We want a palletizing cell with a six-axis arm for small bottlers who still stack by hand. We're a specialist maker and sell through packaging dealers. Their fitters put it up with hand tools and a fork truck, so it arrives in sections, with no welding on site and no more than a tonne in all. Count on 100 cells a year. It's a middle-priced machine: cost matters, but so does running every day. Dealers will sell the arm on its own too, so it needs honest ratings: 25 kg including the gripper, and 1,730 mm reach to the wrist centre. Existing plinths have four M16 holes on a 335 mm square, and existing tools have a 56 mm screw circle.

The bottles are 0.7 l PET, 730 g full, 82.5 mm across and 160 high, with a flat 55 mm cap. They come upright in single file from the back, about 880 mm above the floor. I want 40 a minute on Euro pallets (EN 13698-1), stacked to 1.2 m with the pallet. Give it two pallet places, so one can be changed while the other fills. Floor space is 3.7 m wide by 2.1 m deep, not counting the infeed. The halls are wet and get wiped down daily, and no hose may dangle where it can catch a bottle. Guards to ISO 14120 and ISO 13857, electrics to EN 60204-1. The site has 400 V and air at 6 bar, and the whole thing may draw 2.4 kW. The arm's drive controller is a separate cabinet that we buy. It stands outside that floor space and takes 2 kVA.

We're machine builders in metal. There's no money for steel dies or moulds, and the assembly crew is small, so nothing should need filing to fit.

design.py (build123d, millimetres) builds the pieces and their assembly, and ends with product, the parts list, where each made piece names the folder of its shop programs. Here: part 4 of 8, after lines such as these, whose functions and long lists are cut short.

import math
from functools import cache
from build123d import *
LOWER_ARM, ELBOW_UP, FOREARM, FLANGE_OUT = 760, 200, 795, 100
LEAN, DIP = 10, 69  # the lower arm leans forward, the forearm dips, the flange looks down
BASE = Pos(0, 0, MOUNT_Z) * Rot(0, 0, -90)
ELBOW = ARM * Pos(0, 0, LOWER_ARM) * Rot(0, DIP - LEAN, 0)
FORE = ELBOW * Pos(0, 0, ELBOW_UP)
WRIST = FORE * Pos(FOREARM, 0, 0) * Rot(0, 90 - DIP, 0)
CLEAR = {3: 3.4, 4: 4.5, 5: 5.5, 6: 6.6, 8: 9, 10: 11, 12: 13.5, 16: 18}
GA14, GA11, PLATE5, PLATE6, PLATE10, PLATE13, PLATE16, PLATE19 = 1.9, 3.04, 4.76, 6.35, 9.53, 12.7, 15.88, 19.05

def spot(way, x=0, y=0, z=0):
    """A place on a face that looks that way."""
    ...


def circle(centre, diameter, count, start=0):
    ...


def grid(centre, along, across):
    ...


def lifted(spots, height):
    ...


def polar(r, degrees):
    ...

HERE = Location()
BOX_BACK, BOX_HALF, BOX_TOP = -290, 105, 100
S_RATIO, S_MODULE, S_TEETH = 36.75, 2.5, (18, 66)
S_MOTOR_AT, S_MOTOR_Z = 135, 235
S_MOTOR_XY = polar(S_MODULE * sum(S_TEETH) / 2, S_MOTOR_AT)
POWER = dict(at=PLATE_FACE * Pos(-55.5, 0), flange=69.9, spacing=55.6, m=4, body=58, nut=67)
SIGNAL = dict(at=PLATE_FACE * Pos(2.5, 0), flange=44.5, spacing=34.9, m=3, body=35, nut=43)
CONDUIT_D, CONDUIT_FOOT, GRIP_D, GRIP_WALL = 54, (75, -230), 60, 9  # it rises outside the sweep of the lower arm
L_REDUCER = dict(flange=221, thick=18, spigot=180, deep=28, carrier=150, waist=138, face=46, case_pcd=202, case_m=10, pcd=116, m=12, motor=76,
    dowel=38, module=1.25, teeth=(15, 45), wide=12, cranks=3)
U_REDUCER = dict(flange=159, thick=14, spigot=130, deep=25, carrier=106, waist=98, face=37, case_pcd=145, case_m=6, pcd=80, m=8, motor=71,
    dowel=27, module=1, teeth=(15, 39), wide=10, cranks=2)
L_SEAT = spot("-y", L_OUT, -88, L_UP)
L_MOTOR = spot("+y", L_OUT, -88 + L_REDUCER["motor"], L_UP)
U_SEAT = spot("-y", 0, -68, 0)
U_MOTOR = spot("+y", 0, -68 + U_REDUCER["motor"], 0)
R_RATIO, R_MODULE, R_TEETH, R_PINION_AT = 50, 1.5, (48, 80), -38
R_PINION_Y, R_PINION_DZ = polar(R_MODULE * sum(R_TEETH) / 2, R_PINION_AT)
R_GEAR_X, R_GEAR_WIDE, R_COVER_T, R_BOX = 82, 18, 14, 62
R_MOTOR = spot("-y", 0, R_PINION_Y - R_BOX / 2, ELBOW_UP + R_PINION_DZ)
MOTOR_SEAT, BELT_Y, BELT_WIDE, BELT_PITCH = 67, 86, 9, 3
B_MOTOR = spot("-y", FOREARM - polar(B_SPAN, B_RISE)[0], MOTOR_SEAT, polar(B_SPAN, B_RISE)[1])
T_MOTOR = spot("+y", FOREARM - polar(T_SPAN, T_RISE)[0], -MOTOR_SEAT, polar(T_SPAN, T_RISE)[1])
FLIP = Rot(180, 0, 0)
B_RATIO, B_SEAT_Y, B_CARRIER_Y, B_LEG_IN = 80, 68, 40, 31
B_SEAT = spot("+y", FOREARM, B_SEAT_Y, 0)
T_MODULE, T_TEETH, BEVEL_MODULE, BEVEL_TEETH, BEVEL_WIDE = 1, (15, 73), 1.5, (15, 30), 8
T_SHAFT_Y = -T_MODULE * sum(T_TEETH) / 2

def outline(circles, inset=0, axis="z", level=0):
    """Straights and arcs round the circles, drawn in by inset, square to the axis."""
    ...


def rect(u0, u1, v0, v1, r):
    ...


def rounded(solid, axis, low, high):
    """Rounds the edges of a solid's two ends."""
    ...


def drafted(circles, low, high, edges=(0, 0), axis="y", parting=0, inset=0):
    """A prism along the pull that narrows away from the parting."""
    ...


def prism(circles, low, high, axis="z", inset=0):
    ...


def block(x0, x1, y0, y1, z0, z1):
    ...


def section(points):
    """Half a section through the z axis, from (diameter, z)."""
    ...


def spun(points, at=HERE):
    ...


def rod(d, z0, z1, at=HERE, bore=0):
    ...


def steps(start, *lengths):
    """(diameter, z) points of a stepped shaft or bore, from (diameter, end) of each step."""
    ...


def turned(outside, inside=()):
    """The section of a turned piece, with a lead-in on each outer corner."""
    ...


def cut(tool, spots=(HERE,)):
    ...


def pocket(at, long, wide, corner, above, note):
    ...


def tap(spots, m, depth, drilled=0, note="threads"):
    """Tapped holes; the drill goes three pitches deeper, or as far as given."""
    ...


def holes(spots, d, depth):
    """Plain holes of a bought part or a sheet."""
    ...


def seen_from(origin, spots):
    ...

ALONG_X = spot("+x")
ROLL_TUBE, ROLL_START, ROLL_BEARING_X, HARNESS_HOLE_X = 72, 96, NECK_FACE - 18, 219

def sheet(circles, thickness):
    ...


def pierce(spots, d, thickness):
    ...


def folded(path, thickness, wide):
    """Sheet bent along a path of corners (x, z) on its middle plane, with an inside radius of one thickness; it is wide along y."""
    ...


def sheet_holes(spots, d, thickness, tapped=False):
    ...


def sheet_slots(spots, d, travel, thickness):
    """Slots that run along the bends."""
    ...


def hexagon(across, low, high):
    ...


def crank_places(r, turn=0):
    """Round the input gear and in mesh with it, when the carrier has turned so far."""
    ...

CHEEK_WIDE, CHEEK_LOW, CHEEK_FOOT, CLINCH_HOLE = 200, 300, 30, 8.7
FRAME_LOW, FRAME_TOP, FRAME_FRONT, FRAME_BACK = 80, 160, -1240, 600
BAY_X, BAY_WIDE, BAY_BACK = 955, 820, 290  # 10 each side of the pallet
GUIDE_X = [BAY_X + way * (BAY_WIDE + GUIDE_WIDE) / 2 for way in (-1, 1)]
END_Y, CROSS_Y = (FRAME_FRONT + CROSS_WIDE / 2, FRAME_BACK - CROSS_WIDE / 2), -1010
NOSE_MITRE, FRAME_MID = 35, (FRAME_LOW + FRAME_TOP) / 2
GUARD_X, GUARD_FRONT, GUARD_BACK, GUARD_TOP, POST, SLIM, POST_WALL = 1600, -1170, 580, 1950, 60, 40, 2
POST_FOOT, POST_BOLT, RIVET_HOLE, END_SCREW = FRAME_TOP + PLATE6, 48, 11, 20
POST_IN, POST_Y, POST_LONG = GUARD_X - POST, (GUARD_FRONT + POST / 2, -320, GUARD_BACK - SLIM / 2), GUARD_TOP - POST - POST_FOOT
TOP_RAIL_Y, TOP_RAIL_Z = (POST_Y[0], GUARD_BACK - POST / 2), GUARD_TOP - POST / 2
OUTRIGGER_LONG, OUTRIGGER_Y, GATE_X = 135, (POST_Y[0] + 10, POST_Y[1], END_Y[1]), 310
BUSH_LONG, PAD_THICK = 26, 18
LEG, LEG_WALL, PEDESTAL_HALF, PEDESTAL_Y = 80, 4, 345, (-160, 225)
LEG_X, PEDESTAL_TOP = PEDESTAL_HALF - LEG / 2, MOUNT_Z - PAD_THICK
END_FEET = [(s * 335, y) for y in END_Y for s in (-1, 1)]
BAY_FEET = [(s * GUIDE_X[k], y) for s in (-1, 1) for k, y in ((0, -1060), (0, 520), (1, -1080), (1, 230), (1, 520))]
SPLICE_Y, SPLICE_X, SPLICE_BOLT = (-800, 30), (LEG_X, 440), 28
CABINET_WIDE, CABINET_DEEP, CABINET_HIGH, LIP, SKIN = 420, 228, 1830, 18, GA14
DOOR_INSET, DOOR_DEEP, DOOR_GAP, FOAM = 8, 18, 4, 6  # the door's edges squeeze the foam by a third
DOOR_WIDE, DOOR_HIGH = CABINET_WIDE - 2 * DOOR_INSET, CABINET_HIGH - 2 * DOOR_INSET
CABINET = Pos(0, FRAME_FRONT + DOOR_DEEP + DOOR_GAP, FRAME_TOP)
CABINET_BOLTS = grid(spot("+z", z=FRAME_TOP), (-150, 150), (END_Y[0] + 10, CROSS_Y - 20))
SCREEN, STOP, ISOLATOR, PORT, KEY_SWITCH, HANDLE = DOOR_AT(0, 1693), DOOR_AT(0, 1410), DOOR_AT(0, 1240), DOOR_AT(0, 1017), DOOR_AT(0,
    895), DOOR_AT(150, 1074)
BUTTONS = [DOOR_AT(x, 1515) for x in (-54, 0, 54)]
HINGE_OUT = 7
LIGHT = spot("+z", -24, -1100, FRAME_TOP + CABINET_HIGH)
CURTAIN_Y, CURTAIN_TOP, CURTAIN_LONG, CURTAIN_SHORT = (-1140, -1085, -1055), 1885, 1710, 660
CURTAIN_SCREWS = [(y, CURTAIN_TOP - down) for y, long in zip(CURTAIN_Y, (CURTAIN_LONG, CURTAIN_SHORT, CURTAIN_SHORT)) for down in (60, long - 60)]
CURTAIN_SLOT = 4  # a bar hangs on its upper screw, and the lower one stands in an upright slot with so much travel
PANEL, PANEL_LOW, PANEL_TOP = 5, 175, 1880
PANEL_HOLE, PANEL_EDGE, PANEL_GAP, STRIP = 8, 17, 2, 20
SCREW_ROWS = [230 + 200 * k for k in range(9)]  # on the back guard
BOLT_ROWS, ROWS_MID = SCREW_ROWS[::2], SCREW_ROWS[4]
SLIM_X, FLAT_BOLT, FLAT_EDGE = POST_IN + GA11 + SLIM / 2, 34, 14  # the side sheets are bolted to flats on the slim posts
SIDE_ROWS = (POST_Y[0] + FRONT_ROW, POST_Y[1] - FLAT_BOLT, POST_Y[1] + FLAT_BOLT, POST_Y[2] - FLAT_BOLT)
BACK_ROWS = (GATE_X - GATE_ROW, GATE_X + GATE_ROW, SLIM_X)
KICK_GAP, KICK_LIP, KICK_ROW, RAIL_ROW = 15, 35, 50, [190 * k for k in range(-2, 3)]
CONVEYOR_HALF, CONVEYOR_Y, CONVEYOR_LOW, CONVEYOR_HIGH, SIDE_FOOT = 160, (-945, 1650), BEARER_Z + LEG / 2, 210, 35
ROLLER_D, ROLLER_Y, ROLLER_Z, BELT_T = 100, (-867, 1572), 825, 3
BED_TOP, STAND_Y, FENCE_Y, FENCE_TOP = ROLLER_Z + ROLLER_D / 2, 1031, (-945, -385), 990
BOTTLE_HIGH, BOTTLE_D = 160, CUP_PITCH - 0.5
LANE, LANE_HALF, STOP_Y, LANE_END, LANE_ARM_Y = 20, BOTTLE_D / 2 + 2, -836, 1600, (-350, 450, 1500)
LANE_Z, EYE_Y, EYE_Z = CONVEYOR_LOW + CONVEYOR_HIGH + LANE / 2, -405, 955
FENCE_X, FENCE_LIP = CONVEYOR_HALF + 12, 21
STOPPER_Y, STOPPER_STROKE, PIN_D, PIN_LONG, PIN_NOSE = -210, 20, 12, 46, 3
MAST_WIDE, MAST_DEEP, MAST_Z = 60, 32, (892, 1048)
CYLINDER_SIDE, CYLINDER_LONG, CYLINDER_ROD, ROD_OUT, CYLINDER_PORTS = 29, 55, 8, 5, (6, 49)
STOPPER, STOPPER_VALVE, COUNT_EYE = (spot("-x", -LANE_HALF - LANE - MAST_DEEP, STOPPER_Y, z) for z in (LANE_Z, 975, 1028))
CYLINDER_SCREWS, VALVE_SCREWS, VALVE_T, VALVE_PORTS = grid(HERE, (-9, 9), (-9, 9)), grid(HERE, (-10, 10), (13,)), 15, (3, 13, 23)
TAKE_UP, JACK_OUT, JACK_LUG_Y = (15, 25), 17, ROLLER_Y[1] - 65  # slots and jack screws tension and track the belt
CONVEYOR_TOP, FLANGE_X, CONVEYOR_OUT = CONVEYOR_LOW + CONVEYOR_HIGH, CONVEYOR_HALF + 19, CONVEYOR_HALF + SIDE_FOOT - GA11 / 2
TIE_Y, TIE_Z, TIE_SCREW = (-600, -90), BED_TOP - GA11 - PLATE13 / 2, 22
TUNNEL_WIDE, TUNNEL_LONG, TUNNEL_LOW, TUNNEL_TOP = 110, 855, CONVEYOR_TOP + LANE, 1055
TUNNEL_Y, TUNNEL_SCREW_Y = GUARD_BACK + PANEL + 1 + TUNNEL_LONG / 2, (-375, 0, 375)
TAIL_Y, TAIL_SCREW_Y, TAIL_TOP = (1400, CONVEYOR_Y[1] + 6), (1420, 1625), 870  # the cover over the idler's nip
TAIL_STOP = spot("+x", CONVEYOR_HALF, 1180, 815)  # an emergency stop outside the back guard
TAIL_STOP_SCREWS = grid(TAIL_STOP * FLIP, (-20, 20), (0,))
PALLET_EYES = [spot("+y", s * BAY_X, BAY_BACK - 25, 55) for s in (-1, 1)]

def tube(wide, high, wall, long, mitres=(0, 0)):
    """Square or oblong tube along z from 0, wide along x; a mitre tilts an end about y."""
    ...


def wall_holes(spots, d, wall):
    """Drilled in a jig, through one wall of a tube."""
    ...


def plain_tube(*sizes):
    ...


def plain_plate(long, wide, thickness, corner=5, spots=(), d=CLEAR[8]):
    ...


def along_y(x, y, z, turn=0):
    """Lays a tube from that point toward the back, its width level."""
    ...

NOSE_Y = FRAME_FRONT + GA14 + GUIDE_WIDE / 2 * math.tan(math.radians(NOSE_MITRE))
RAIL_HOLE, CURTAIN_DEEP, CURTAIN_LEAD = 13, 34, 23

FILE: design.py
def panel(ends, screws, low=PANEL_LOW, top=PANEL_TOP, more=(), notches=()):
    """Clear sheet; x along it, y up."""
    with BuildPart() as part:
        sheet(rect(*ends, low, top, 3), PANEL)
        pierce([at for at in screws if low < at.position.Y < top], PANEL_HOLE, PANEL)
        for notch in notches:
            cut(prism(rect(*notch, 5), 0, PANEL))
        if more:
            pierce([Pos(*p) for p in more[::2]], CLEAR[5], PANEL)
            sheet_slots([Pos(*p, PANEL) * Rot(0, 0, 90) for p in more[1::2]], CLEAR[5], CURTAIN_SLOT, PANEL)
    return part.part


@cache
def make_panel_bolt():
    """ISO 7380 M6 x 20."""
    with BuildPart() as part:
        with BuildSketch(Plane.XZ):
            with BuildLine():
                Polyline((2.1, 3.3), (0, 3.3), (0, -20), (2.4, -20), (3, -19.4), (3, 0), (5.25, 0), (5.25, 0.5))
                RadiusArc((5.25, 0.5), (2.1, 3.3), -5.6)
            make_face()
        revolve(axis=Axis.Z)
        cut(hexagon(4, 1.2, 3.3))
    return part.part


@cache
def flanged_screw(length):
    """ISO 7380-2 M5; its flange spans a slot."""
    with BuildPart() as part:
        with BuildSketch(Plane.XZ):
            with BuildLine():
                Polyline((2, 2.75), (0, 2.75), (0, -length), (2, -length), (2.5, 0.5 - length), (2.5, 0), (5.9, 0), (5.9, 1), (4.4, 1))
                RadiusArc((4.4, 1), (2, 2.75), -5.5)
            make_face()
        revolve(axis=Axis.Z)
        cut(hexagon(3, 0.7, 2.75))
    return part.part


@cache
def make_tapping_screw(length):
    with BuildPart() as part:
        revolve(section([(0, -length), (4.8, 3 - length), (4.8, 0), (9.5, 0), (9.5, 2), (6, 3.7), (0, 3.7)]), Axis.Z)
        cut(block(-2, 2, -0.5, 0.5, 1.5, 4) + block(-0.5, 0.5, -2, 2, 1.5, 4))
    return part.part


GATE_ENDS, GATE_SCREWS = (PANEL_GAP - GATE_X, GATE_X - PANEL_GAP), grid(HERE, (-BACK_ROWS[0], BACK_ROWS[0]), SCREW_ROWS)
BAY_SCREWS = grid(HERE, BACK_ROWS[1:], SCREW_ROWS) + grid(Pos(BAY_X, 0), RAIL_ROW, (KICK_ROW, TOP_RAIL_Z))


@cache
def make_front_panel():
    """It runs on under the long light curtain."""
    screws = grid(HERE, SIDE_ROWS[:2], BOLT_ROWS) + [Pos(*p) for p in CURTAIN_SCREWS[:2]]
    return panel((GUARD_FRONT + PANEL_GAP, POST_Y[1] - PANEL_GAP), screws, more=CURTAIN_SCREWS[2:])


@cache
def make_side_panel():
    return panel((POST_Y[1] + PANEL_GAP, GUARD_BACK - PANEL_GAP), grid(HERE, SIDE_ROWS[2:], BOLT_ROWS))


@cache
def make_back_panel():
    """Held on all four edges, and notched round the guides and the side rail; it is turned over for the other bay."""
    half = BAY_WIDE / 2 - 2 * PANEL_GAP
    notches = [(0, BAY_X - half, 0, PANEL_LOW), (BAY_X + half, GUARD_X, 0, PANEL_LOW), (POST_IN - 2 * PANEL_GAP, GUARD_X, PANEL_TOP, GUARD_TOP)]
    return panel((GATE_X + PANEL_GAP, SLIM_X + PANEL_EDGE), BAY_SCREWS, KICK_ROW - PANEL_EDGE, TOP_RAIL_Z + PANEL_EDGE, notches=notches)


def make_gate_panel():
    return panel(GATE_ENDS, GATE_SCREWS, low=TUNNEL_LOW + PANEL_GAP, notches=[(-TUNNEL_WIDE / 2, TUNNEL_WIDE / 2, CONVEYOR_TOP, TUNNEL_TOP)])


def make_skirt_panel():
    """It stands 4 off the conveyor, and has a slot for the cables."""
    half, low = CONVEYOR_OUT + 4, CONVEYOR_LOW - 4
    return panel(GATE_ENDS, GATE_SCREWS, top=TUNNEL_LOW - PANEL_GAP, notches=[(-half, half, low, TUNNEL_TOP), (-262, 0, low, low + 22)])


@cache
def curtain(long):
    """It hangs down from z = 0; its back lies on x = 0 and its window looks along +x."""
    with BuildPart() as part:
        wide = 13 if long == CURTAIN_LONG else 9
        add(prism(rect(0, CURTAIN_DEEP, -wide, wide, 3), -long, 0))
        cut(block(CURTAIN_DEEP - 1, CURTAIN_DEEP + 1, -5, 5, 20 - long, -20))
        holes([spot("-x", z=-down) for down in (60, long - 60)], 5, 13)
    return part.part


# The cabinet's shell and door lie with x across, z toward the back and y down.
SHELL = Pos(0, 0, (CABINET_HIGH - SKIN + PLATE6) / 2) * CABINET * Rot(-90, 0, 0)
DOOR_FRAME = Pos(0, FRAME_FRONT, FRAME_TOP + CABINET_HIGH / 2) * Rot(-90, 0, 0)
CABINET_BACK = CABINET.position.Y + CABINET_DEEP
SUPPLY, BREAKER, STARTER, CONTROLLER = (spot("-y", x, CABINET_BACK - SKIN, z) for x, z in ((-70, 1250), (80, 1250), (150, 1250), (68, 1480)))
UNIT_SCREWS = [s * FLIP for at in (SUPPLY, BREAKER, STARTER, CONTROLLER) for s in grid(at, (0,), (-40, 40))]
GLANDS = [spot("+y", x, CABINET_BACK, 260) for x in (-150, -100, -50)]  # mains, signals, drum motor
RAIL_WAYS = [spot("+x" if s < 0 else "-x", s * (CABINET_WIDE / 2 - SKIN), POST_Y[0], TOP_RAIL_Z) for s in (-1, 1)]
INNER_CURTAIN_SCREWS = [spot("+x" if s < 0 else "-x", s * (CABINET_WIDE / 2 - SKIN), y, z) for s in (-1, 1) for y, z in CURTAIN_SCREWS]
EARTH_STUDS = [spot("-y", -150, CABINET_BACK - SKIN, 1000), spot("+y", -130, FRAME_FRONT + SKIN, 1000)]  # on shell and door
DEVICES = [SCREEN, *BUTTONS, STOP, ISOLATOR, PORT, KEY_SWITCH, HANDLE]


def make_cabinet_shell():
    x, near, far = (CABINET_WIDE - SKIN) / 2, SKIN / 2, CABINET_DEEP - SKIN / 2
    with BuildPart() as shell:
        add(folded([(LIP - x, near), (-x, near), (-x, far), (x, far), (x, near), (x - LIP, near)], SKIN, CABINET_HIGH - SKIN - PLATE6))
        sheet_holes(seen_from(SHELL, INNER_CURTAIN_SCREWS[::2] + lifted(UNIT_SCREWS, SKIN)), CLEAR[5], SKIN)
        sheet_slots(seen_from(SHELL, [at * Rot(0, 0, 90) for at in INNER_CURTAIN_SCREWS[1::2]]), CLEAR[5], CURTAIN_SLOT, SKIN)
        sheet_holes(seen_from(SHELL, GLANDS + RAIL_WAYS), 22.5, SKIN)
        sheet_holes(seen_from(SHELL, [at * Pos(0, v) for at in RAIL_WAYS for v in (-END_SCREW, END_SCREW)]), CLEAR[6], SKIN)
    return shell.part


def make_cabinet_roof():
    with BuildPart() as roof:
        sheet(rect(-CABINET_WIDE / 2, CABINET_WIDE / 2, 0, CABINET_DEEP, 2 * SKIN), SKIN)
        pierce(seen_from(CABINET, [LIGHT]), 22.5, SKIN)
    return roof.part


def make_cabinet_floor():
    return plain_plate(CABINET_WIDE, CABINET_DEEP, PLATE6, 2 * SKIN, seen_from(CABINET * Pos(0, CABINET_DEEP / 2), CABINET_BOLTS))


@cache
def make_cabinet_lip():
    return plain_plate(CABINET_WIDE - SKIN - 2 * LIP, LIP, SKIN, 1)


def make_door_seal():
    """Stuck on the cabinet's lips, drawn free."""
    edge = lambda inset: outline(rect(-DOOR_WIDE / 2, DOOR_WIDE / 2, -DOOR_HIGH / 2, DOOR_HIGH / 2, 8), inset)
    with BuildPart() as part:
        extrude(Face(edge(-4), [edge(7)]), amount=FOAM, dir=(0, 0, 1))
    return part.part


@cache
def make_door_cap():
    return plain_plate(DOOR_WIDE - 2 * SKIN, DOOR_DEEP - SKIN, SKIN, 2)


def make_door_rib():
    """Keeps the door's corners on the foam."""
    return plain_tube(SLIM, SLIM, POST_WALL, DOOR_HIGH - 100)


@cache
def make_earth_stud():
    """A weld-on earthing boss with an M6 stud, nuts and ring terminals."""
    with BuildPart() as part:
        add([rod(25, 0, 2), rod(6, 2, 20), hexagon(10, 2, 7), rod(12, 7, 10), hexagon(10, 10, 15)])
    return part.part


def make_door():
    x = (DOOR_WIDE - SKIN) / 2
    with BuildPart() as door:
        add(folded([(-x, DOOR_DEEP), (-x, SKIN / 2), (x, SKIN / 2), (x, DOOR_DEEP)], SKIN, DOOR_HIGH))
        sheet_holes(seen_from(DOOR_FRAME, DEVICES), 22.5, SKIN)
    return door.part


@cache
def make_hinge_knuckle():
    """The half that is welded to the cabinet's side."""
    with BuildPart() as part:
        add([block(4, HINGE_OUT, 2, 24, -30, 0), block(0, 5, 0, 5, -30, 0), rod(12, -30, 0)])
        cut(rod(6, -30, 0))
    return part.part


@cache
def make_hinge_pin():
    """ISO 8746."""
    with BuildPart() as part:
        revolve(section([(0, -20), (5, -20), (6, -19), (6, 30.3), (10.5, 30.3), (8, 33), (0, 34)]), Axis.Z)
    return part.part


@cache
def make_hinge_eye():
    with BuildPart() as part:
        add([block(0, HINGE_OUT + DOOR_INSET, -17, -6, 0, 30), block(0, 5, -6, 0, 0, 30), rod(12, 0, 30)])
        cut(rod(6.1, 0, 30))
    return part.part


def device(*front):
    """Anything that is nutted into a 22.5 hole; its barrel lies below z = 0."""
    with BuildPart() as part:
        add([rod(22, -14, 0), rod(20, -40, -14), *front])
    return part.part


def make_screen():
    return device(drafted(rect(-92, 92, -68, 68, 8), 0, 16, (0, 3), "z") - block(-60, 60, -46, 46, 14, 17))

@cache
def make_button():
    return device(spun([(0, 0), (30, 0), (30, 9), (28, 11), (23, 11), (23, 13), (0, 13)]), block(-15, 15, 0, 40, 0, 1.5))


def make_stop_button():
    return device(spun([(0, 0), (28, 0), (28, 20), (40, 22), (40, 32), (30, 38), (0, 39)]))


def make_isolator():
    return device(prism(rect(-34, 34, -34, 34, 6), 0, 10), rod(56, 10, 24), block(-26, 26, -7, 7, 24, 38))


def make_port():
    return device(drafted(rect(-40, 40, -64, 64, 8), 0, 20, (0, 4), "z") - block(-26, 26, -48, 48, 17, 21))


def make_key_switch():
    return device(spun([(0, 0), (32, 0), (30, 16), (0, 16)]), block(-1.2, 1.2, -11, 11, 16, 40))


# the tongue closes 9 behind the shell's lip, against the foam
TONGUE_Z, TONGUE_LONG, TONGUE_T, LATCH_SQUARE = DOOR_DEEP + DOOR_GAP + SKIN, 50, 5, 8
TONGUE = HANDLE * FLIP * Pos(0, 0, TONGUE_Z)


def make_handle_dish():
    with BuildPart() as part:
        add([rod(22, -14, 0), drafted(rect(-17, 17, -82, 82, 12), 0, 12, (0, 3), "z")])
        cut(rod(10.1, -14, 12) + block(-2, 9.5, -2, 9.5, 6.9, 12))  # the lever's lug has a quarter turn in here
    return part.part


def make_handle_lever():
    end, half = -TONGUE_Z - TONGUE_T + 0.3, LATCH_SQUARE / 2
    with BuildPart() as part:
        add([drafted(rect(-11, 11, -72, 60, 8), 12.05, 24, (0, 4), "z"), rod(10, -15, 13), block(0, 9, -2, 2, 7, 13), rod(14, -TONGUE_Z, -14.05),
            block(-half, half, -half, half, end, -TONGUE_Z)])
        holes([spot("-z", z=end)], 5, 12)
    return part.part


def make_latch_tongue():
    """The handle's cam; its ramp draws the door 3 into the foam."""
    half = LATCH_SQUARE / 2 + 0.1
    with BuildPart() as tongue:
        with BuildSketch(Plane.YZ):
            Polygon((-3, 0), (3, 0), (10, 3), (10, TONGUE_T), (-10, TONGUE_T), (-10, 3), align=None)
        extrude(amount=TONGUE_LONG)
        add(rod(23, 0, TONGUE_T))
        cut(block(-half, half, -half, half, 0, TONGUE_T))
    return tongue.part


def make_light_foot():
    return device(spun([(0, 0), (90, 0), (90, 118), (70, 130), (0, 130)]))


@cache
def make_light_tier():
    with BuildPart() as part:
        revolve(section([(0, 0), (70, 0), (70, 56), (66, 60), (0, 60)]), Axis.Z)
    return part.part


@cache
def make_gland():
    with BuildPart() as part:
        add([rod(22, -10, 0), hexagon(27, 0, 6), rod(24, 6, 24)])
        Hole(5)
    return part.part


@cache
def boxed_unit(wide, deep=110):
    """An enclosed device with finger-safe terminals, screwed on from behind."""
    with BuildPart() as part:
        add(prism(rect(-wide / 2, wide / 2, -62, 62, 3), 0, deep))
        holes(grid(spot("-z"), (0,), (-40, 40)), 5, 13)
    return part.part


JUNCTION = Pos(-LEG_X - 30, -970, FRAME_TOP)
JUNCTION_GLAND = spot("+x", z=60)


def make_junction_box():
    """For 24 V and signals only."""
    with BuildPart() as part:
        add([rounded(prism(rect(-45, 45, -48, 48, 5), 0, 128), "z", 0, 3), rod(54, 128, 136), rod(22, 44, 60, JUNCTION_GLAND)])
        add([prism(rect(-43, 43, -46, 46, 3), 2, 126) - block(-20, 20, -36, 36, 0, 80), rod(40, 100, 137),
            rod(10, 40, 61, JUNCTION_GLAND)], mode=Mode.SUBTRACT)
    return part.part


def make_box_window():
    with BuildPart() as part:
        add(prism(rect(-38, 38, 10, 116, 4), -47, -45, "x"))
    return part.part


CONVEYOR_MID, CONVEYOR_LONG = sum(CONVEYOR_Y) / 2, CONVEYOR_Y[1] - CONVEYOR_Y[0]
CONVEYOR_IN = CONVEYOR_HALF - GA11
BELT_TOP, BELT_HALF, ROLLER_HALF = BED_TOP + BELT_T, 150, 154
GUIDE_HALF, GUIDE_DEEP = 3, 4  # a K6 strip under the belt runs in the rollers' grooves and between the beds
BED_WIDE = CONVEYOR_IN - GUIDE_HALF - 2
TIE_NOTCH = (22, 3)  # wide and deep: the strip passes 2 over each tie


def both_ends(rows):
    """The conveyor's sides are one piece, turned end for end."""
    return [*rows, *(2 * CONVEYOR_MID - y for y in rows)]


@cache
def make_conveyor_side():
    x = CONVEYOR_HALF - GA11 / 2
    with BuildPart() as side:
        add(folded([(x + SIDE_FOOT, GA11 / 2), (x, GA11 / 2), (x, CONVEYOR_HIGH - GA11 / 2), (x + SIDE_FOOT, CONVEYOR_HIGH - GA11 / 2)], GA11,
            CONVEYOR_LONG))
        middle = ROLLER_Y[1] - CONVEYOR_MID + (TAKE_UP[1] - TAKE_UP[0]) / 2
        sheet_slots([spot("+x", CONVEYOR_HALF, y, ROLLER_Z - CONVEYOR_LOW) for y in (-middle, middle)], CLEAR[12], sum(TAKE_UP), GA11)
        for way, z, rows, d in (("-z", 0, PEDESTAL_Y, CLEAR[8]), ("-z", 0, TAIL_SCREW_Y, CLINCH_HOLE), ("+z", CONVEYOR_HIGH, LANE_ARM_Y, CLINCH_HOLE)):
            sheet_holes([spot(way, FLANGE_X, y - CONVEYOR_MID, z) for y in both_ends(rows)], d, GA11)
        sheet_holes([spot("+x", CONVEYOR_HALF, y + v - CONVEYOR_MID, TIE_Z - CONVEYOR_LOW) for y in both_ends(TIE_Y) for v in (-TIE_SCREW, TIE_SCREW)],
            CLEAR[6], GA11)
        sheet_holes(seen_from(Pos(0, CONVEYOR_MID, CONVEYOR_LOW), lifted(TAIL_STOP_SCREWS, GA11)), CLEAR[5], GA11)
    return side.part


@cache
def make_conveyor_bed():
    return plain_plate(BED_WIDE, ROLLER_Y[1] - ROLLER_Y[0] - 1.3 * ROLLER_D, GA11)


@cache
def make_bed_tie():
    with BuildPart() as tie:
        sheet(rect(-CONVEYOR_IN, CONVEYOR_IN, -TIE_SCREW - 10, TIE_SCREW + 10, 2), PLATE13)
        tap([spot(way, s * CONVEYOR_IN, v, PLATE13 / 2) for way, s in (("-x", -1), ("+x", 1)) for v in (-TIE_SCREW, TIE_SCREW)], 6, 12, note="ends")
        pocket(Pos(0, 0, PLATE13 - TIE_NOTCH[1]) * Rot(0, 0, 90), 2 * TIE_SCREW + 36, TIE_NOTCH[0], 5, TIE_NOTCH[1], "notch")
    return tie.part


@cache
def make_bulkhead():
    """Shuts the way under the belt"""
    return plain_plate(2 * CONVEYOR_IN, 70, GA11, 2)


@cache
def make_channel_plate():
    """Shuts the way along the conveyor's side"""
    return plain_plate(SIDE_FOOT - 2, CONVEYOR_HIGH - 2 * GA11 - 1, GA11, 4)


def make_tunnel():
    x, low, top = (TUNNEL_WIDE + PANEL) / 2, PANEL / 2, TUNNEL_TOP - TUNNEL_LOW + PANEL / 2
    with BuildPart() as tunnel:
        add(folded([(-CONVEYOR_OUT, low), (-x, low), (-x, top), (x, top), (x, low), (CONVEYOR_OUT, low)], PANEL, TUNNEL_LONG))
        sheet_holes(grid(spot("-z"), (-FLANGE_X, FLANGE_X), TUNNEL_SCREW_Y), 6.5, PANEL)
    return tunnel.part


@cache
def make_tunnel_ledge():
    with BuildPart() as ledge:
        tube(LANE, LANE, POST_WALL, TUNNEL_LONG)
        wall_holes([spot("-y", 0, -LANE / 2, TUNNEL_LONG / 2 + y) for y in TUNNEL_SCREW_Y], 3.8, POST_WALL)
    return ledge.part


def make_tail_cover():
    """x along the conveyor, z from its underside."""
    with BuildPart() as cover:
        add(folded([(TAIL_Y[0], -SKIN / 2), (TAIL_Y[1], -SKIN / 2), (TAIL_Y[1], TAIL_TOP - CONVEYOR_LOW)], SKIN, 2 * CONVEYOR_OUT))
        sheet_holes(grid(HERE, TAIL_SCREW_Y, (-FLANGE_X, FLANGE_X)), CLEAR[6], SKIN)
    return cover.part


def make_tail_stop_box():
    with BuildPart() as part:
        add([rounded(prism(rect(-34, 34, -34, 34, 6), 0, 53), "z", 0, 3), rod(29.5, 53, 64)])
        holes(seen_from(TAIL_STOP, TAIL_STOP_SCREWS), 5, 13)
    return part.part


def make_tail_stop_head():
    with BuildPart() as part:
        revolve(section([(0, 64), (26, 64), (26, 73), (40, 75), (40, 86), (30, 91), (0, 92)]), Axis.Z)
    return part.part


@cache
def make_eye_tab():
    return plain_plate(40, 2 * (FRAME_LOW - PALLET_EYES[0].position.Z), GA11, 2, [HERE], 18.5)


@cache
def make_fence():
    """x outward, z from the conveyor's top; it is turned end for end for the other side."""
    top, eye = FENCE_TOP - CONVEYOR_TOP - GA11 / 2, EYE_Y - sum(FENCE_Y) / 2
    with BuildPart() as fence:
        add(folded([(0, 0), (0, top), (FENCE_LIP, top)], GA11, FENCE_Y[1] - FENCE_Y[0]))
        sheet_holes([spot("+x", GA11 / 2, y, EYE_Z - CONVEYOR_TOP) for y in (-eye, eye)], 18.5, GA11)
    return fence.part


@cache
def make_lane_rail():
    """Both its walls guide the stopper's pin."""
    with BuildPart() as rail:
        tube(LANE, LANE, POST_WALL, LANE_END - STOP_Y)
        wall_holes([spot(way, s * LANE / 2, 0, STOPPER_Y - STOP_Y) for way, s in (("-x", -1), ("+x", 1))], PIN_D + 0.5, POST_WALL)
    return rail.part


MAST = STOPPER * Pos(0, LANE_Z - sum(MAST_Z) / 2, -MAST_DEEP)
ROD_END = -ROD_OUT - STOPPER_STROKE  # with the lane shut


def make_stopper_mast():
    """Welded to the left lane rail, so that it is set with the lane; z outward, y down."""
    x, web = (MAST_WIDE - GA11) / 2, MAST_DEEP - GA11 / 2
    with BuildPart() as mast:
        add(folded([(-x, 0), (-x, web), (x, web), (x, 0)], GA11, MAST_Z[1] - MAST_Z[0]))
        sheet_holes(seen_from(MAST, [STOPPER]), CYLINDER_ROD + 2, GA11)
        sheet_holes(seen_from(MAST, [COUNT_EYE]), 18.5, GA11)
        sheet_holes(seen_from(MAST, [STOPPER * s for s in CYLINDER_SCREWS] + [STOPPER_VALVE * s for s in VALVE_SCREWS]), 3, GA11, tapped=True)
    return mast.part


def make_stopper_pin():
    """z runs from its nose outward."""
    with BuildPart() as pin:
        revolve(turned([(PIN_D - 2 * PIN_NOSE, 0), (PIN_D, PIN_NOSE), (PIN_D, PIN_LONG)]), Axis.Z)
        tap([spot("+z", z=PIN_LONG)], 6, 15)
    return pin.part


def make_stopper_cylinder():
    """Its front face lies on z = 0."""
    half = CYLINDER_SIDE / 2
    with BuildPart() as part:
        add([prism(rect(-half, half, -half, half, 3), 0, CYLINDER_LONG), *(rod(9, half, half + 12, spot("+x", z=z)) for z in CYLINDER_PORTS)])
        cut(spun([(0, 0), *steps(0, (CYLINDER_ROD + 0.1, 12), (16, 23 + STOPPER_STROKE)), (0, 23 + STOPPER_STROKE)]))
        holes(lifted(CYLINDER_SCREWS, CYLINDER_LONG), CLEAR[3], CYLINDER_LONG)
    return part.part


def make_stopper_rod():
    """With its piston."""
    with BuildPart() as part:
        revolve(section([(0, ROD_END - 12), *steps(ROD_END - 12, (6, ROD_END), (CYLINDER_ROD, 12), (15.9, 23)), (0, 23)]), Axis.Z)
    return part.part


def make_stopper_valve():
    with BuildPart() as part:
        add([prism(rect(-14, 14, -5, 30, 1), 0, VALVE_T), prism(rect(-11, 11, -30, -4, 2), 0, VALVE_T),
            *(rod(9, VALVE_T, VALVE_T + 12, Pos(0, y)) for y in VALVE_PORTS)])
        pierce(VALVE_SCREWS, CLEAR[3], VALVE_T)
    return part.part


@cache
def make_lane_arm():
    """Its fork sets the lane to the bottle; x outward from the lane's middle."""
    with BuildPart() as arm:
        sheet(rect(LANE_HALF + LANE, FLANGE_X + 17, -15, 15, 2), PLATE10)
        cut(prism([(FLANGE_X + u, 0, 3.5) for u in (-8, 30)], 0, PLATE10))
    return arm.part


@cache
def make_star_knob():
    """DIN 6336."""
    with BuildPart() as part:
        revolve(section([(0, -20), *steps(-20, (6, 0), (14, 9)), (32, 12), (32, 19), (26, 21), (0, 21)]), Axis.Z)
        cut(rod(10, 0, 21), circle(HERE, 36, 7))
    return part.part


def make_end_stop():
    return plain_tube(LANE, LANE, POST_WALL, 2 * FENCE_X - GA11)


@cache
def make_photo_eye():
    with BuildPart() as part:
        add([rod(18, -14, 0), hexagon(24, 0, 4), rod(18, 4, 36)])
    return part.part


@cache
def make_jack_lug():
    """x outward from the conveyor's side."""
    with BuildPart() as lug:
        sheet(rect(0, JACK_OUT + 15, -18, 18, 2), PLATE13)
        sheet_holes([Pos(JACK_OUT, 0, PLATE13)], 10, PLATE13, tapped=True)
    return lug.part


def make_cable_tray():
    with BuildPart() as tray:
        add(folded([(-30, 26), (-30, SKIN / 2), (30, SKIN / 2), (30, 26)], SKIN, 1040))
    return tray.part


STAND_X = CONVEYOR_HALF + 20


@cache
def make_stand_leg():
    return plain_tube(POST, POST, POST_WALL, CONVEYOR_LOW - FRAME_LOW - 2 * GA14)


@cache
def make_stand_tie():
    return plain_tube(SLIM, SLIM, POST_WALL, 2 * STAND_X - POST)


@cache
def make_roller_axle():
    with BuildPart() as part:
        add(rod(30, -CONVEYOR_IN, CONVEYOR_IN))
        holes([spot("+z", z=CONVEYOR_IN), spot("-z", z=-CONVEYOR_IN)], 12, 24)
    return part.part


@cache
def make_roller_shell():
    with BuildPart() as part:
        add(rod(ROLLER_D, -ROLLER_HALF, ROLLER_HALF, bore=30.1))
        cut(rod(ROLLER_D + 2, -GUIDE_HALF - 0.45, GUIDE_HALF + 0.45, bore=ROLLER_D - 2 * GUIDE_DEEP - 2))
    return part.part


AXLE_CAP_D = 64


@cache
def make_axle_cap():
    with BuildPart() as part:
        revolve(turned(steps(0, (AXLE_CAP_D + 20, 8), (AXLE_CAP_D, 26)), steps(0, (CLEAR[12], 14), (22, 26))), Axis.Z)
    return part.part


def make_axle_gland():
    """A hollow axle screw that lets the drum motor's lead out"""
    with BuildPart() as part:
        add([rod(12, -35, 0), rod(18, 0, 12), hexagon(15, 12, 22)])
        Hole(3)
    return part.part


def make_conveyor_belt():
    path = [(y, ROLLER_Z, ROLLER_D / 2) for y in ROLLER_Y]
    with BuildPart() as part:
        extrude(Face(outline(path, -BELT_T, "x", -BELT_HALF), [outline(path, 0, "x", -BELT_HALF)]), amount=2 * BELT_HALF, dir=(1, 0, 0))
        extrude(Face(outline(path, 0, "x", -GUIDE_HALF), [outline(path, GUIDE_DEEP, "x", -GUIDE_HALF)]), amount=2 * GUIDE_HALF, dir=(1, 0, 0))
    return part.part


@cache
def make_bottle():
    with BuildPart() as part:
        revolve(section([(0, 0), (BOTTLE_D - 6, 0), (BOTTLE_D, 5), (BOTTLE_D, 112), (BOTTLE_D - 8, 126), (50, 138), (50, 141), (55, 141),
            (55, BOTTLE_HIGH), (0, BOTTLE_HIGH)]), Axis.Z)
    return part.part


def make_pallet():
    """EN 13698-1, 800 by 1200."""
    with BuildPart() as part:
        add([block(x - w / 2, x + w / 2, -600, 600, 122, 144) for x, w in ((-327.5, 145), (-165, 100), (0, 145), (165, 100), (327.5, 145))])
        add([block(-400, 400, y - 72.5, y + 72.5, 100, 122) for y in (-527.5, 0, 527.5)])
        for x, w in ((-350, 100), (0, 145), (350, 100)):
            add([block(x - w / 2, x + w / 2, -600, 600, 0, 22),
                *(block(x - w / 2, x + w / 2, y - 72.5, y + 72.5, 22, 100) for y in (-527.5, 0, 527.5))])
    return part.part


# ================================================================ Places of the parts that turn
def meshing(toward, teeth, mate):
    """How far a gear is turned to mesh with one that has a tooth on +x and sees it in that direction."""
    return (toward + 180 + 180 / mate + toward * teeth / mate) % (360 / mate)


S_ROTOR = BASE * Pos(*S_MOTOR_XY, S_MOTOR_Z) * Rot(0, 0, meshing(S_MOTOR_AT, *S_TEETH[::-1]))
L_ROTOR, U_ROTOR, R_ROTOR = BASE * L_MOTOR, ELBOW * U_MOTOR, ELBOW * R_MOTOR
B_ROTOR, T_ROTOR = FORE * B_MOTOR, FORE * T_MOTOR
L_STATOR, T_STATOR = L_ROTOR * Rot(0, 0, 180), T_ROTOR * Rot(0, 0, 180)  # their sockets look back
R_PINION = ELBOW * spot("+x", R_GEAR_X - 1, R_PINION_Y, ELBOW_UP + R_PINION_DZ) * Rot(0, 0, meshing(R_PINION_AT, *R_TEETH[::-1]))
T_TURN = meshing(180, *T_TEETH[::-1])
T_SHAFT = WRIST * spot("+x", 0, T_SHAFT_Y) * Rot(0, 0, T_TURN)
T_INPUT = WRIST * spot("-y", 0, T_SHAFT_Y) * Rot(0, 0, 180 / BEVEL_TEETH[0] + (360 - T_TURN * BEVEL_TEETH[1]) / BEVEL_TEETH[0])
B_INPUT = FORE * B_SEAT
L_CRANKS = [BASE * L_SEAT * at for at in crank_places(L_REDUCER, -LEAN)]
U_CRANKS = [ELBOW * U_SEAT * at for at in crank_places(U_REDUCER, DIP - LEAN)]
MOTOR_PULLEY = FLIP * Pos(0, 0, BELT_Y - MOTOR_SEAT)
B_PULLEY = B_INPUT * Pos(0, 0, BELT_Y - B_SEAT_Y)
T_PULLEY = T_INPUT * Pos(0, 0, BELT_Y + T_SHAFT_Y)
ROLL = FORE * ALONG_X
TWIST = WRIST * ALONG_X
ROLLERS = [spot("+x", 0, y, ROLLER_Z) for y in ROLLER_Y]
SIDES = (-1, 1)


def facing(side):
    """Turns a piece that looks along +x to look inward from that side."""
    return Rot(0, 0, 90 + 90 * side)


def on_wall(x):
    """Stands a panel, drawn with x along it, on the plane at x."""
    return Plane((x, 0, 0), x_dir=(0, 1, 0), z_dir=(1, 0, 0)).location


def nose(x, side):
    """A pallet guide on that side of a bay, whose mitre leads into it."""
    return along_y(x, NOSE_Y, FRAME_MID, 90 + 90 * side)


GUIDES = [nose(s * x, -s * way) for s in SIDES for x, way in zip(GUIDE_X, (1, -1))]
OUTWARD = [facing(-s) for s in SIDES]  # turns a piece that looks along +x to look outward on each side
POST_PLATES = [*(Pos(s * (POST_IN + POST / 2), y, FRAME_TOP) for s in SIDES for y in OUTRIGGER_Y), *(Pos(s * GATE_X, END_Y[1], FRAME_TOP) for s in SIDES)]
POST_BOLTS = [at * Pos(u, 0) for at in POST_PLATES for u in (-POST_BOLT, POST_BOLT)]
SPLICE_BOLTS = [Pos(s * x, y + v, FRAME_TOP) for s in SIDES for x in SPLICE_X for y in SPLICE_Y for v in (-SPLICE_BOLT, SPLICE_BOLT)]
RAIL_ENDS = [Pos(s * POST_IN, y, TOP_RAIL_Z) * facing(s) * ALONG_X for s in SIDES for y in TOP_RAIL_Y]
TIE_SCREWS = [Pos(0, y + v) * out * spot("+x", CONVEYOR_HALF, 0, TIE_Z) for out in OUTWARD for y in both_ends(TIE_Y) for v in (-TIE_SCREW, TIE_SCREW)]
BACK_WALL = spot("-y", 0, GUARD_BACK + PANEL, 0)
BAY_WALLS = [spot("+y", 0, GUARD_BACK, 0) * Rot(0, 0, 180), BACK_WALL]
SIDE_STRIPS = [Pos(0, y) * out * spot("-x", POST_IN - PANEL, 0, ROWS_MID) for out in OUTWARD for y in SIDE_ROWS]
BACK_STRIPS = [spot("+y", s * x, GUARD_BACK + PANEL, ROWS_MID) for s in SIDES for x in BACK_ROWS]
RAIL_STRIPS = [spot("+y", s * BAY_X, GUARD_BACK + PANEL, z) * Rot(0, 0, 90) for s in SIDES for z in (KICK_ROW, TOP_RAIL_Z)]
PANEL_SCREWS = [at * Pos(0, row - middle, GA11) for strips, rows, middle in
    ((SIDE_STRIPS[::4], BOLT_ROWS, ROWS_MID), (BACK_STRIPS, SCREW_ROWS, ROWS_MID), (RAIL_STRIPS, RAIL_ROW, 0)) for at in strips for row in rows]
PANEL_NUTS = [at * Pos(0, row - ROWS_MID, GA11) for at in SIDE_STRIPS[1:4] + SIDE_STRIPS[5:] for row in BOLT_ROWS]
AXLE_CAPS = [spot("-x" if s < 0 else "+x", s * CONVEYOR_HALF, y, ROLLER_Z) for s in SIDES for y in ROLLER_Y]
CURTAIN_X = (CABINET_WIDE / 2 + CURTAIN_LEAD, POST_IN - CURTAIN_LEAD)
EYES = [spot("-x" if s < 0 else "+x", s * (FENCE_X + GA11 / 2), EYE_Y, EYE_Z) for s in SIDES]
JACKS = [spot("-y", s * (CONVEYOR_HALF + JACK_OUT), JACK_LUG_Y, ROLLER_Z) for s in SIDES]
STAND_FEET = [(s * STAND_X, STAND_Y) for s in SIDES]
BUSHES = [Pos(x, y, FRAME_LOW - BUSH_LONG - plate) for feet, plate in ((END_FEET, PLATE10), (BAY_FEET + STAND_FEET, 0)) for x, y in feet]


# ================================================================ Words for the product
def each(name, count, first=1):
    return [f"{name}-{k}" for k in range(first, first + count)]


def heading(at, long=1):
    return [round(v * long, 6) for v in Plane(at).z_dir]


def put(copies, at=None, way="+z", travel=100):
    """A step of the order: the copies come from that side of that frame."""
    return {"put": copies} if at is None else {"put": copies, "from": heading(at * spot(way)), "travel": travel}


def one_by_one(copies, *how):
    return [put([c], *how) for c in copies]


def group(name, steps_, *how):
    return [{"group": name, "steps": steps_}, put(["@" + name], *how)]


def motor(axis):
    return [f"{axis} {part}-1" for part in ("stator", "brake", "encoder", "rotor")]


def rings(name, k=1):
    return [f"{name} outer ring-{k}", f"{name} inner ring-{k}"]


def hinge(name, on, moves, at, span=None):
    return {"name": name, "type": "hinge", "on": on, "moves": moves, "at": list(at.position), "axis": heading(at),
        **({"range": span} if span else {})}


def joined(how, first, second):
    """Joins copy to copy; a single copy is joined to all of the others."""
    count = max(len(first), len(second))
    return [[a, b, how] for a, b in zip(first * (count // len(first)), second * (count // len(second)))]


def twice(copies):
    return [c for c in copies for _ in range(2)]


def via(body, frame, point, way):
    return [body, list((frame * Pos(*point)).position), list((frame * Pos(*way)).position - frame.position)]


def into(body, frame, m, side):
    """The end of a cable in a motor's power (-1) or signal (1) socket."""
    return via(body, frame, (0.49 * m["side"], side * 0.13 * m["side"], m["stator"] + m["brake"] + m["encoder"] / 2 - 1), (-1, 0, 0))


def cable(d, finish, *through):
    return {"d": d, "finish": finish, "through": list(through)}


def through_base(start, u, v):
    """From a socket under the deck and up the cable tube, in the lane (u, v)."""
    return [via("cell", BASE, start, (1, 0, 0)), via("cell", BASE, (-70, v, 26 - u / 3), (1, 0, 0)), via("cell", BASE, (u, v, 80), (0, 0, 1)),
        via("turret", BASE, (u, v, 226), (0, 0, 1))]


def to_conduit(start, lane, across):
    """On from the cable tube, under the turret's roof and up into the conduit."""
    x, y = CONDUIT_FOOT
    return [*through_base(start, *lane), via("turret", BASE, (across + 2, -62, 266), (0.1, -1, 0)),
        via("turret", BASE, (x + across - 27, y + 44, 240), (0.6, -1, 0)), via("turret", BASE, (x + across, y, 292), (0, 0, 1))]


def lanes(way, side):
    return tuple(p + side * w for p, w in zip(*way))


BLACK, GREY = "black rubber", "#77736a rubber"
EARTH = "#9ab52a plastic"
POWER_SOCKET, SIGNAL_SOCKET = ((BOX_BACK + 19, socket["at"].position.Y, BOX_TOP / 2) for socket in (POWER, SIGNAL))
COIL_R, COIL_PITCH, COIL_TURN = 53, 35, 774  # between the roll shaft and the housing's wall it gives J4 230 degrees each way


def roll_coil(lane):
    """From the cable cover, twice round the roll shaft and in through its wall; lane is the place in the band of six."""
    x = lambda turned_: HARNESS_HOLE_X + lane - COIL_PITCH * (COIL_TURN - turned_) / 360
    coil = [via("elbow" if a < COIL_TURN / 2 else "forearm", FORE, (x(a), *polar(COIL_R, a - 90)), (COIL_PITCH / math.tau, *polar(COIL_R, a)))
        for a in range(0, COIL_TURN + 1, COIL_TURN // 9)]
    return [via("elbow", FORE, (x(0) + 22, -104, -42), (0, 1, -0.1)), *coil, via("forearm", FORE, (HARNESS_HOLE_X + 0.45 * lane, 30, 0), (0, -1, 0.1))]
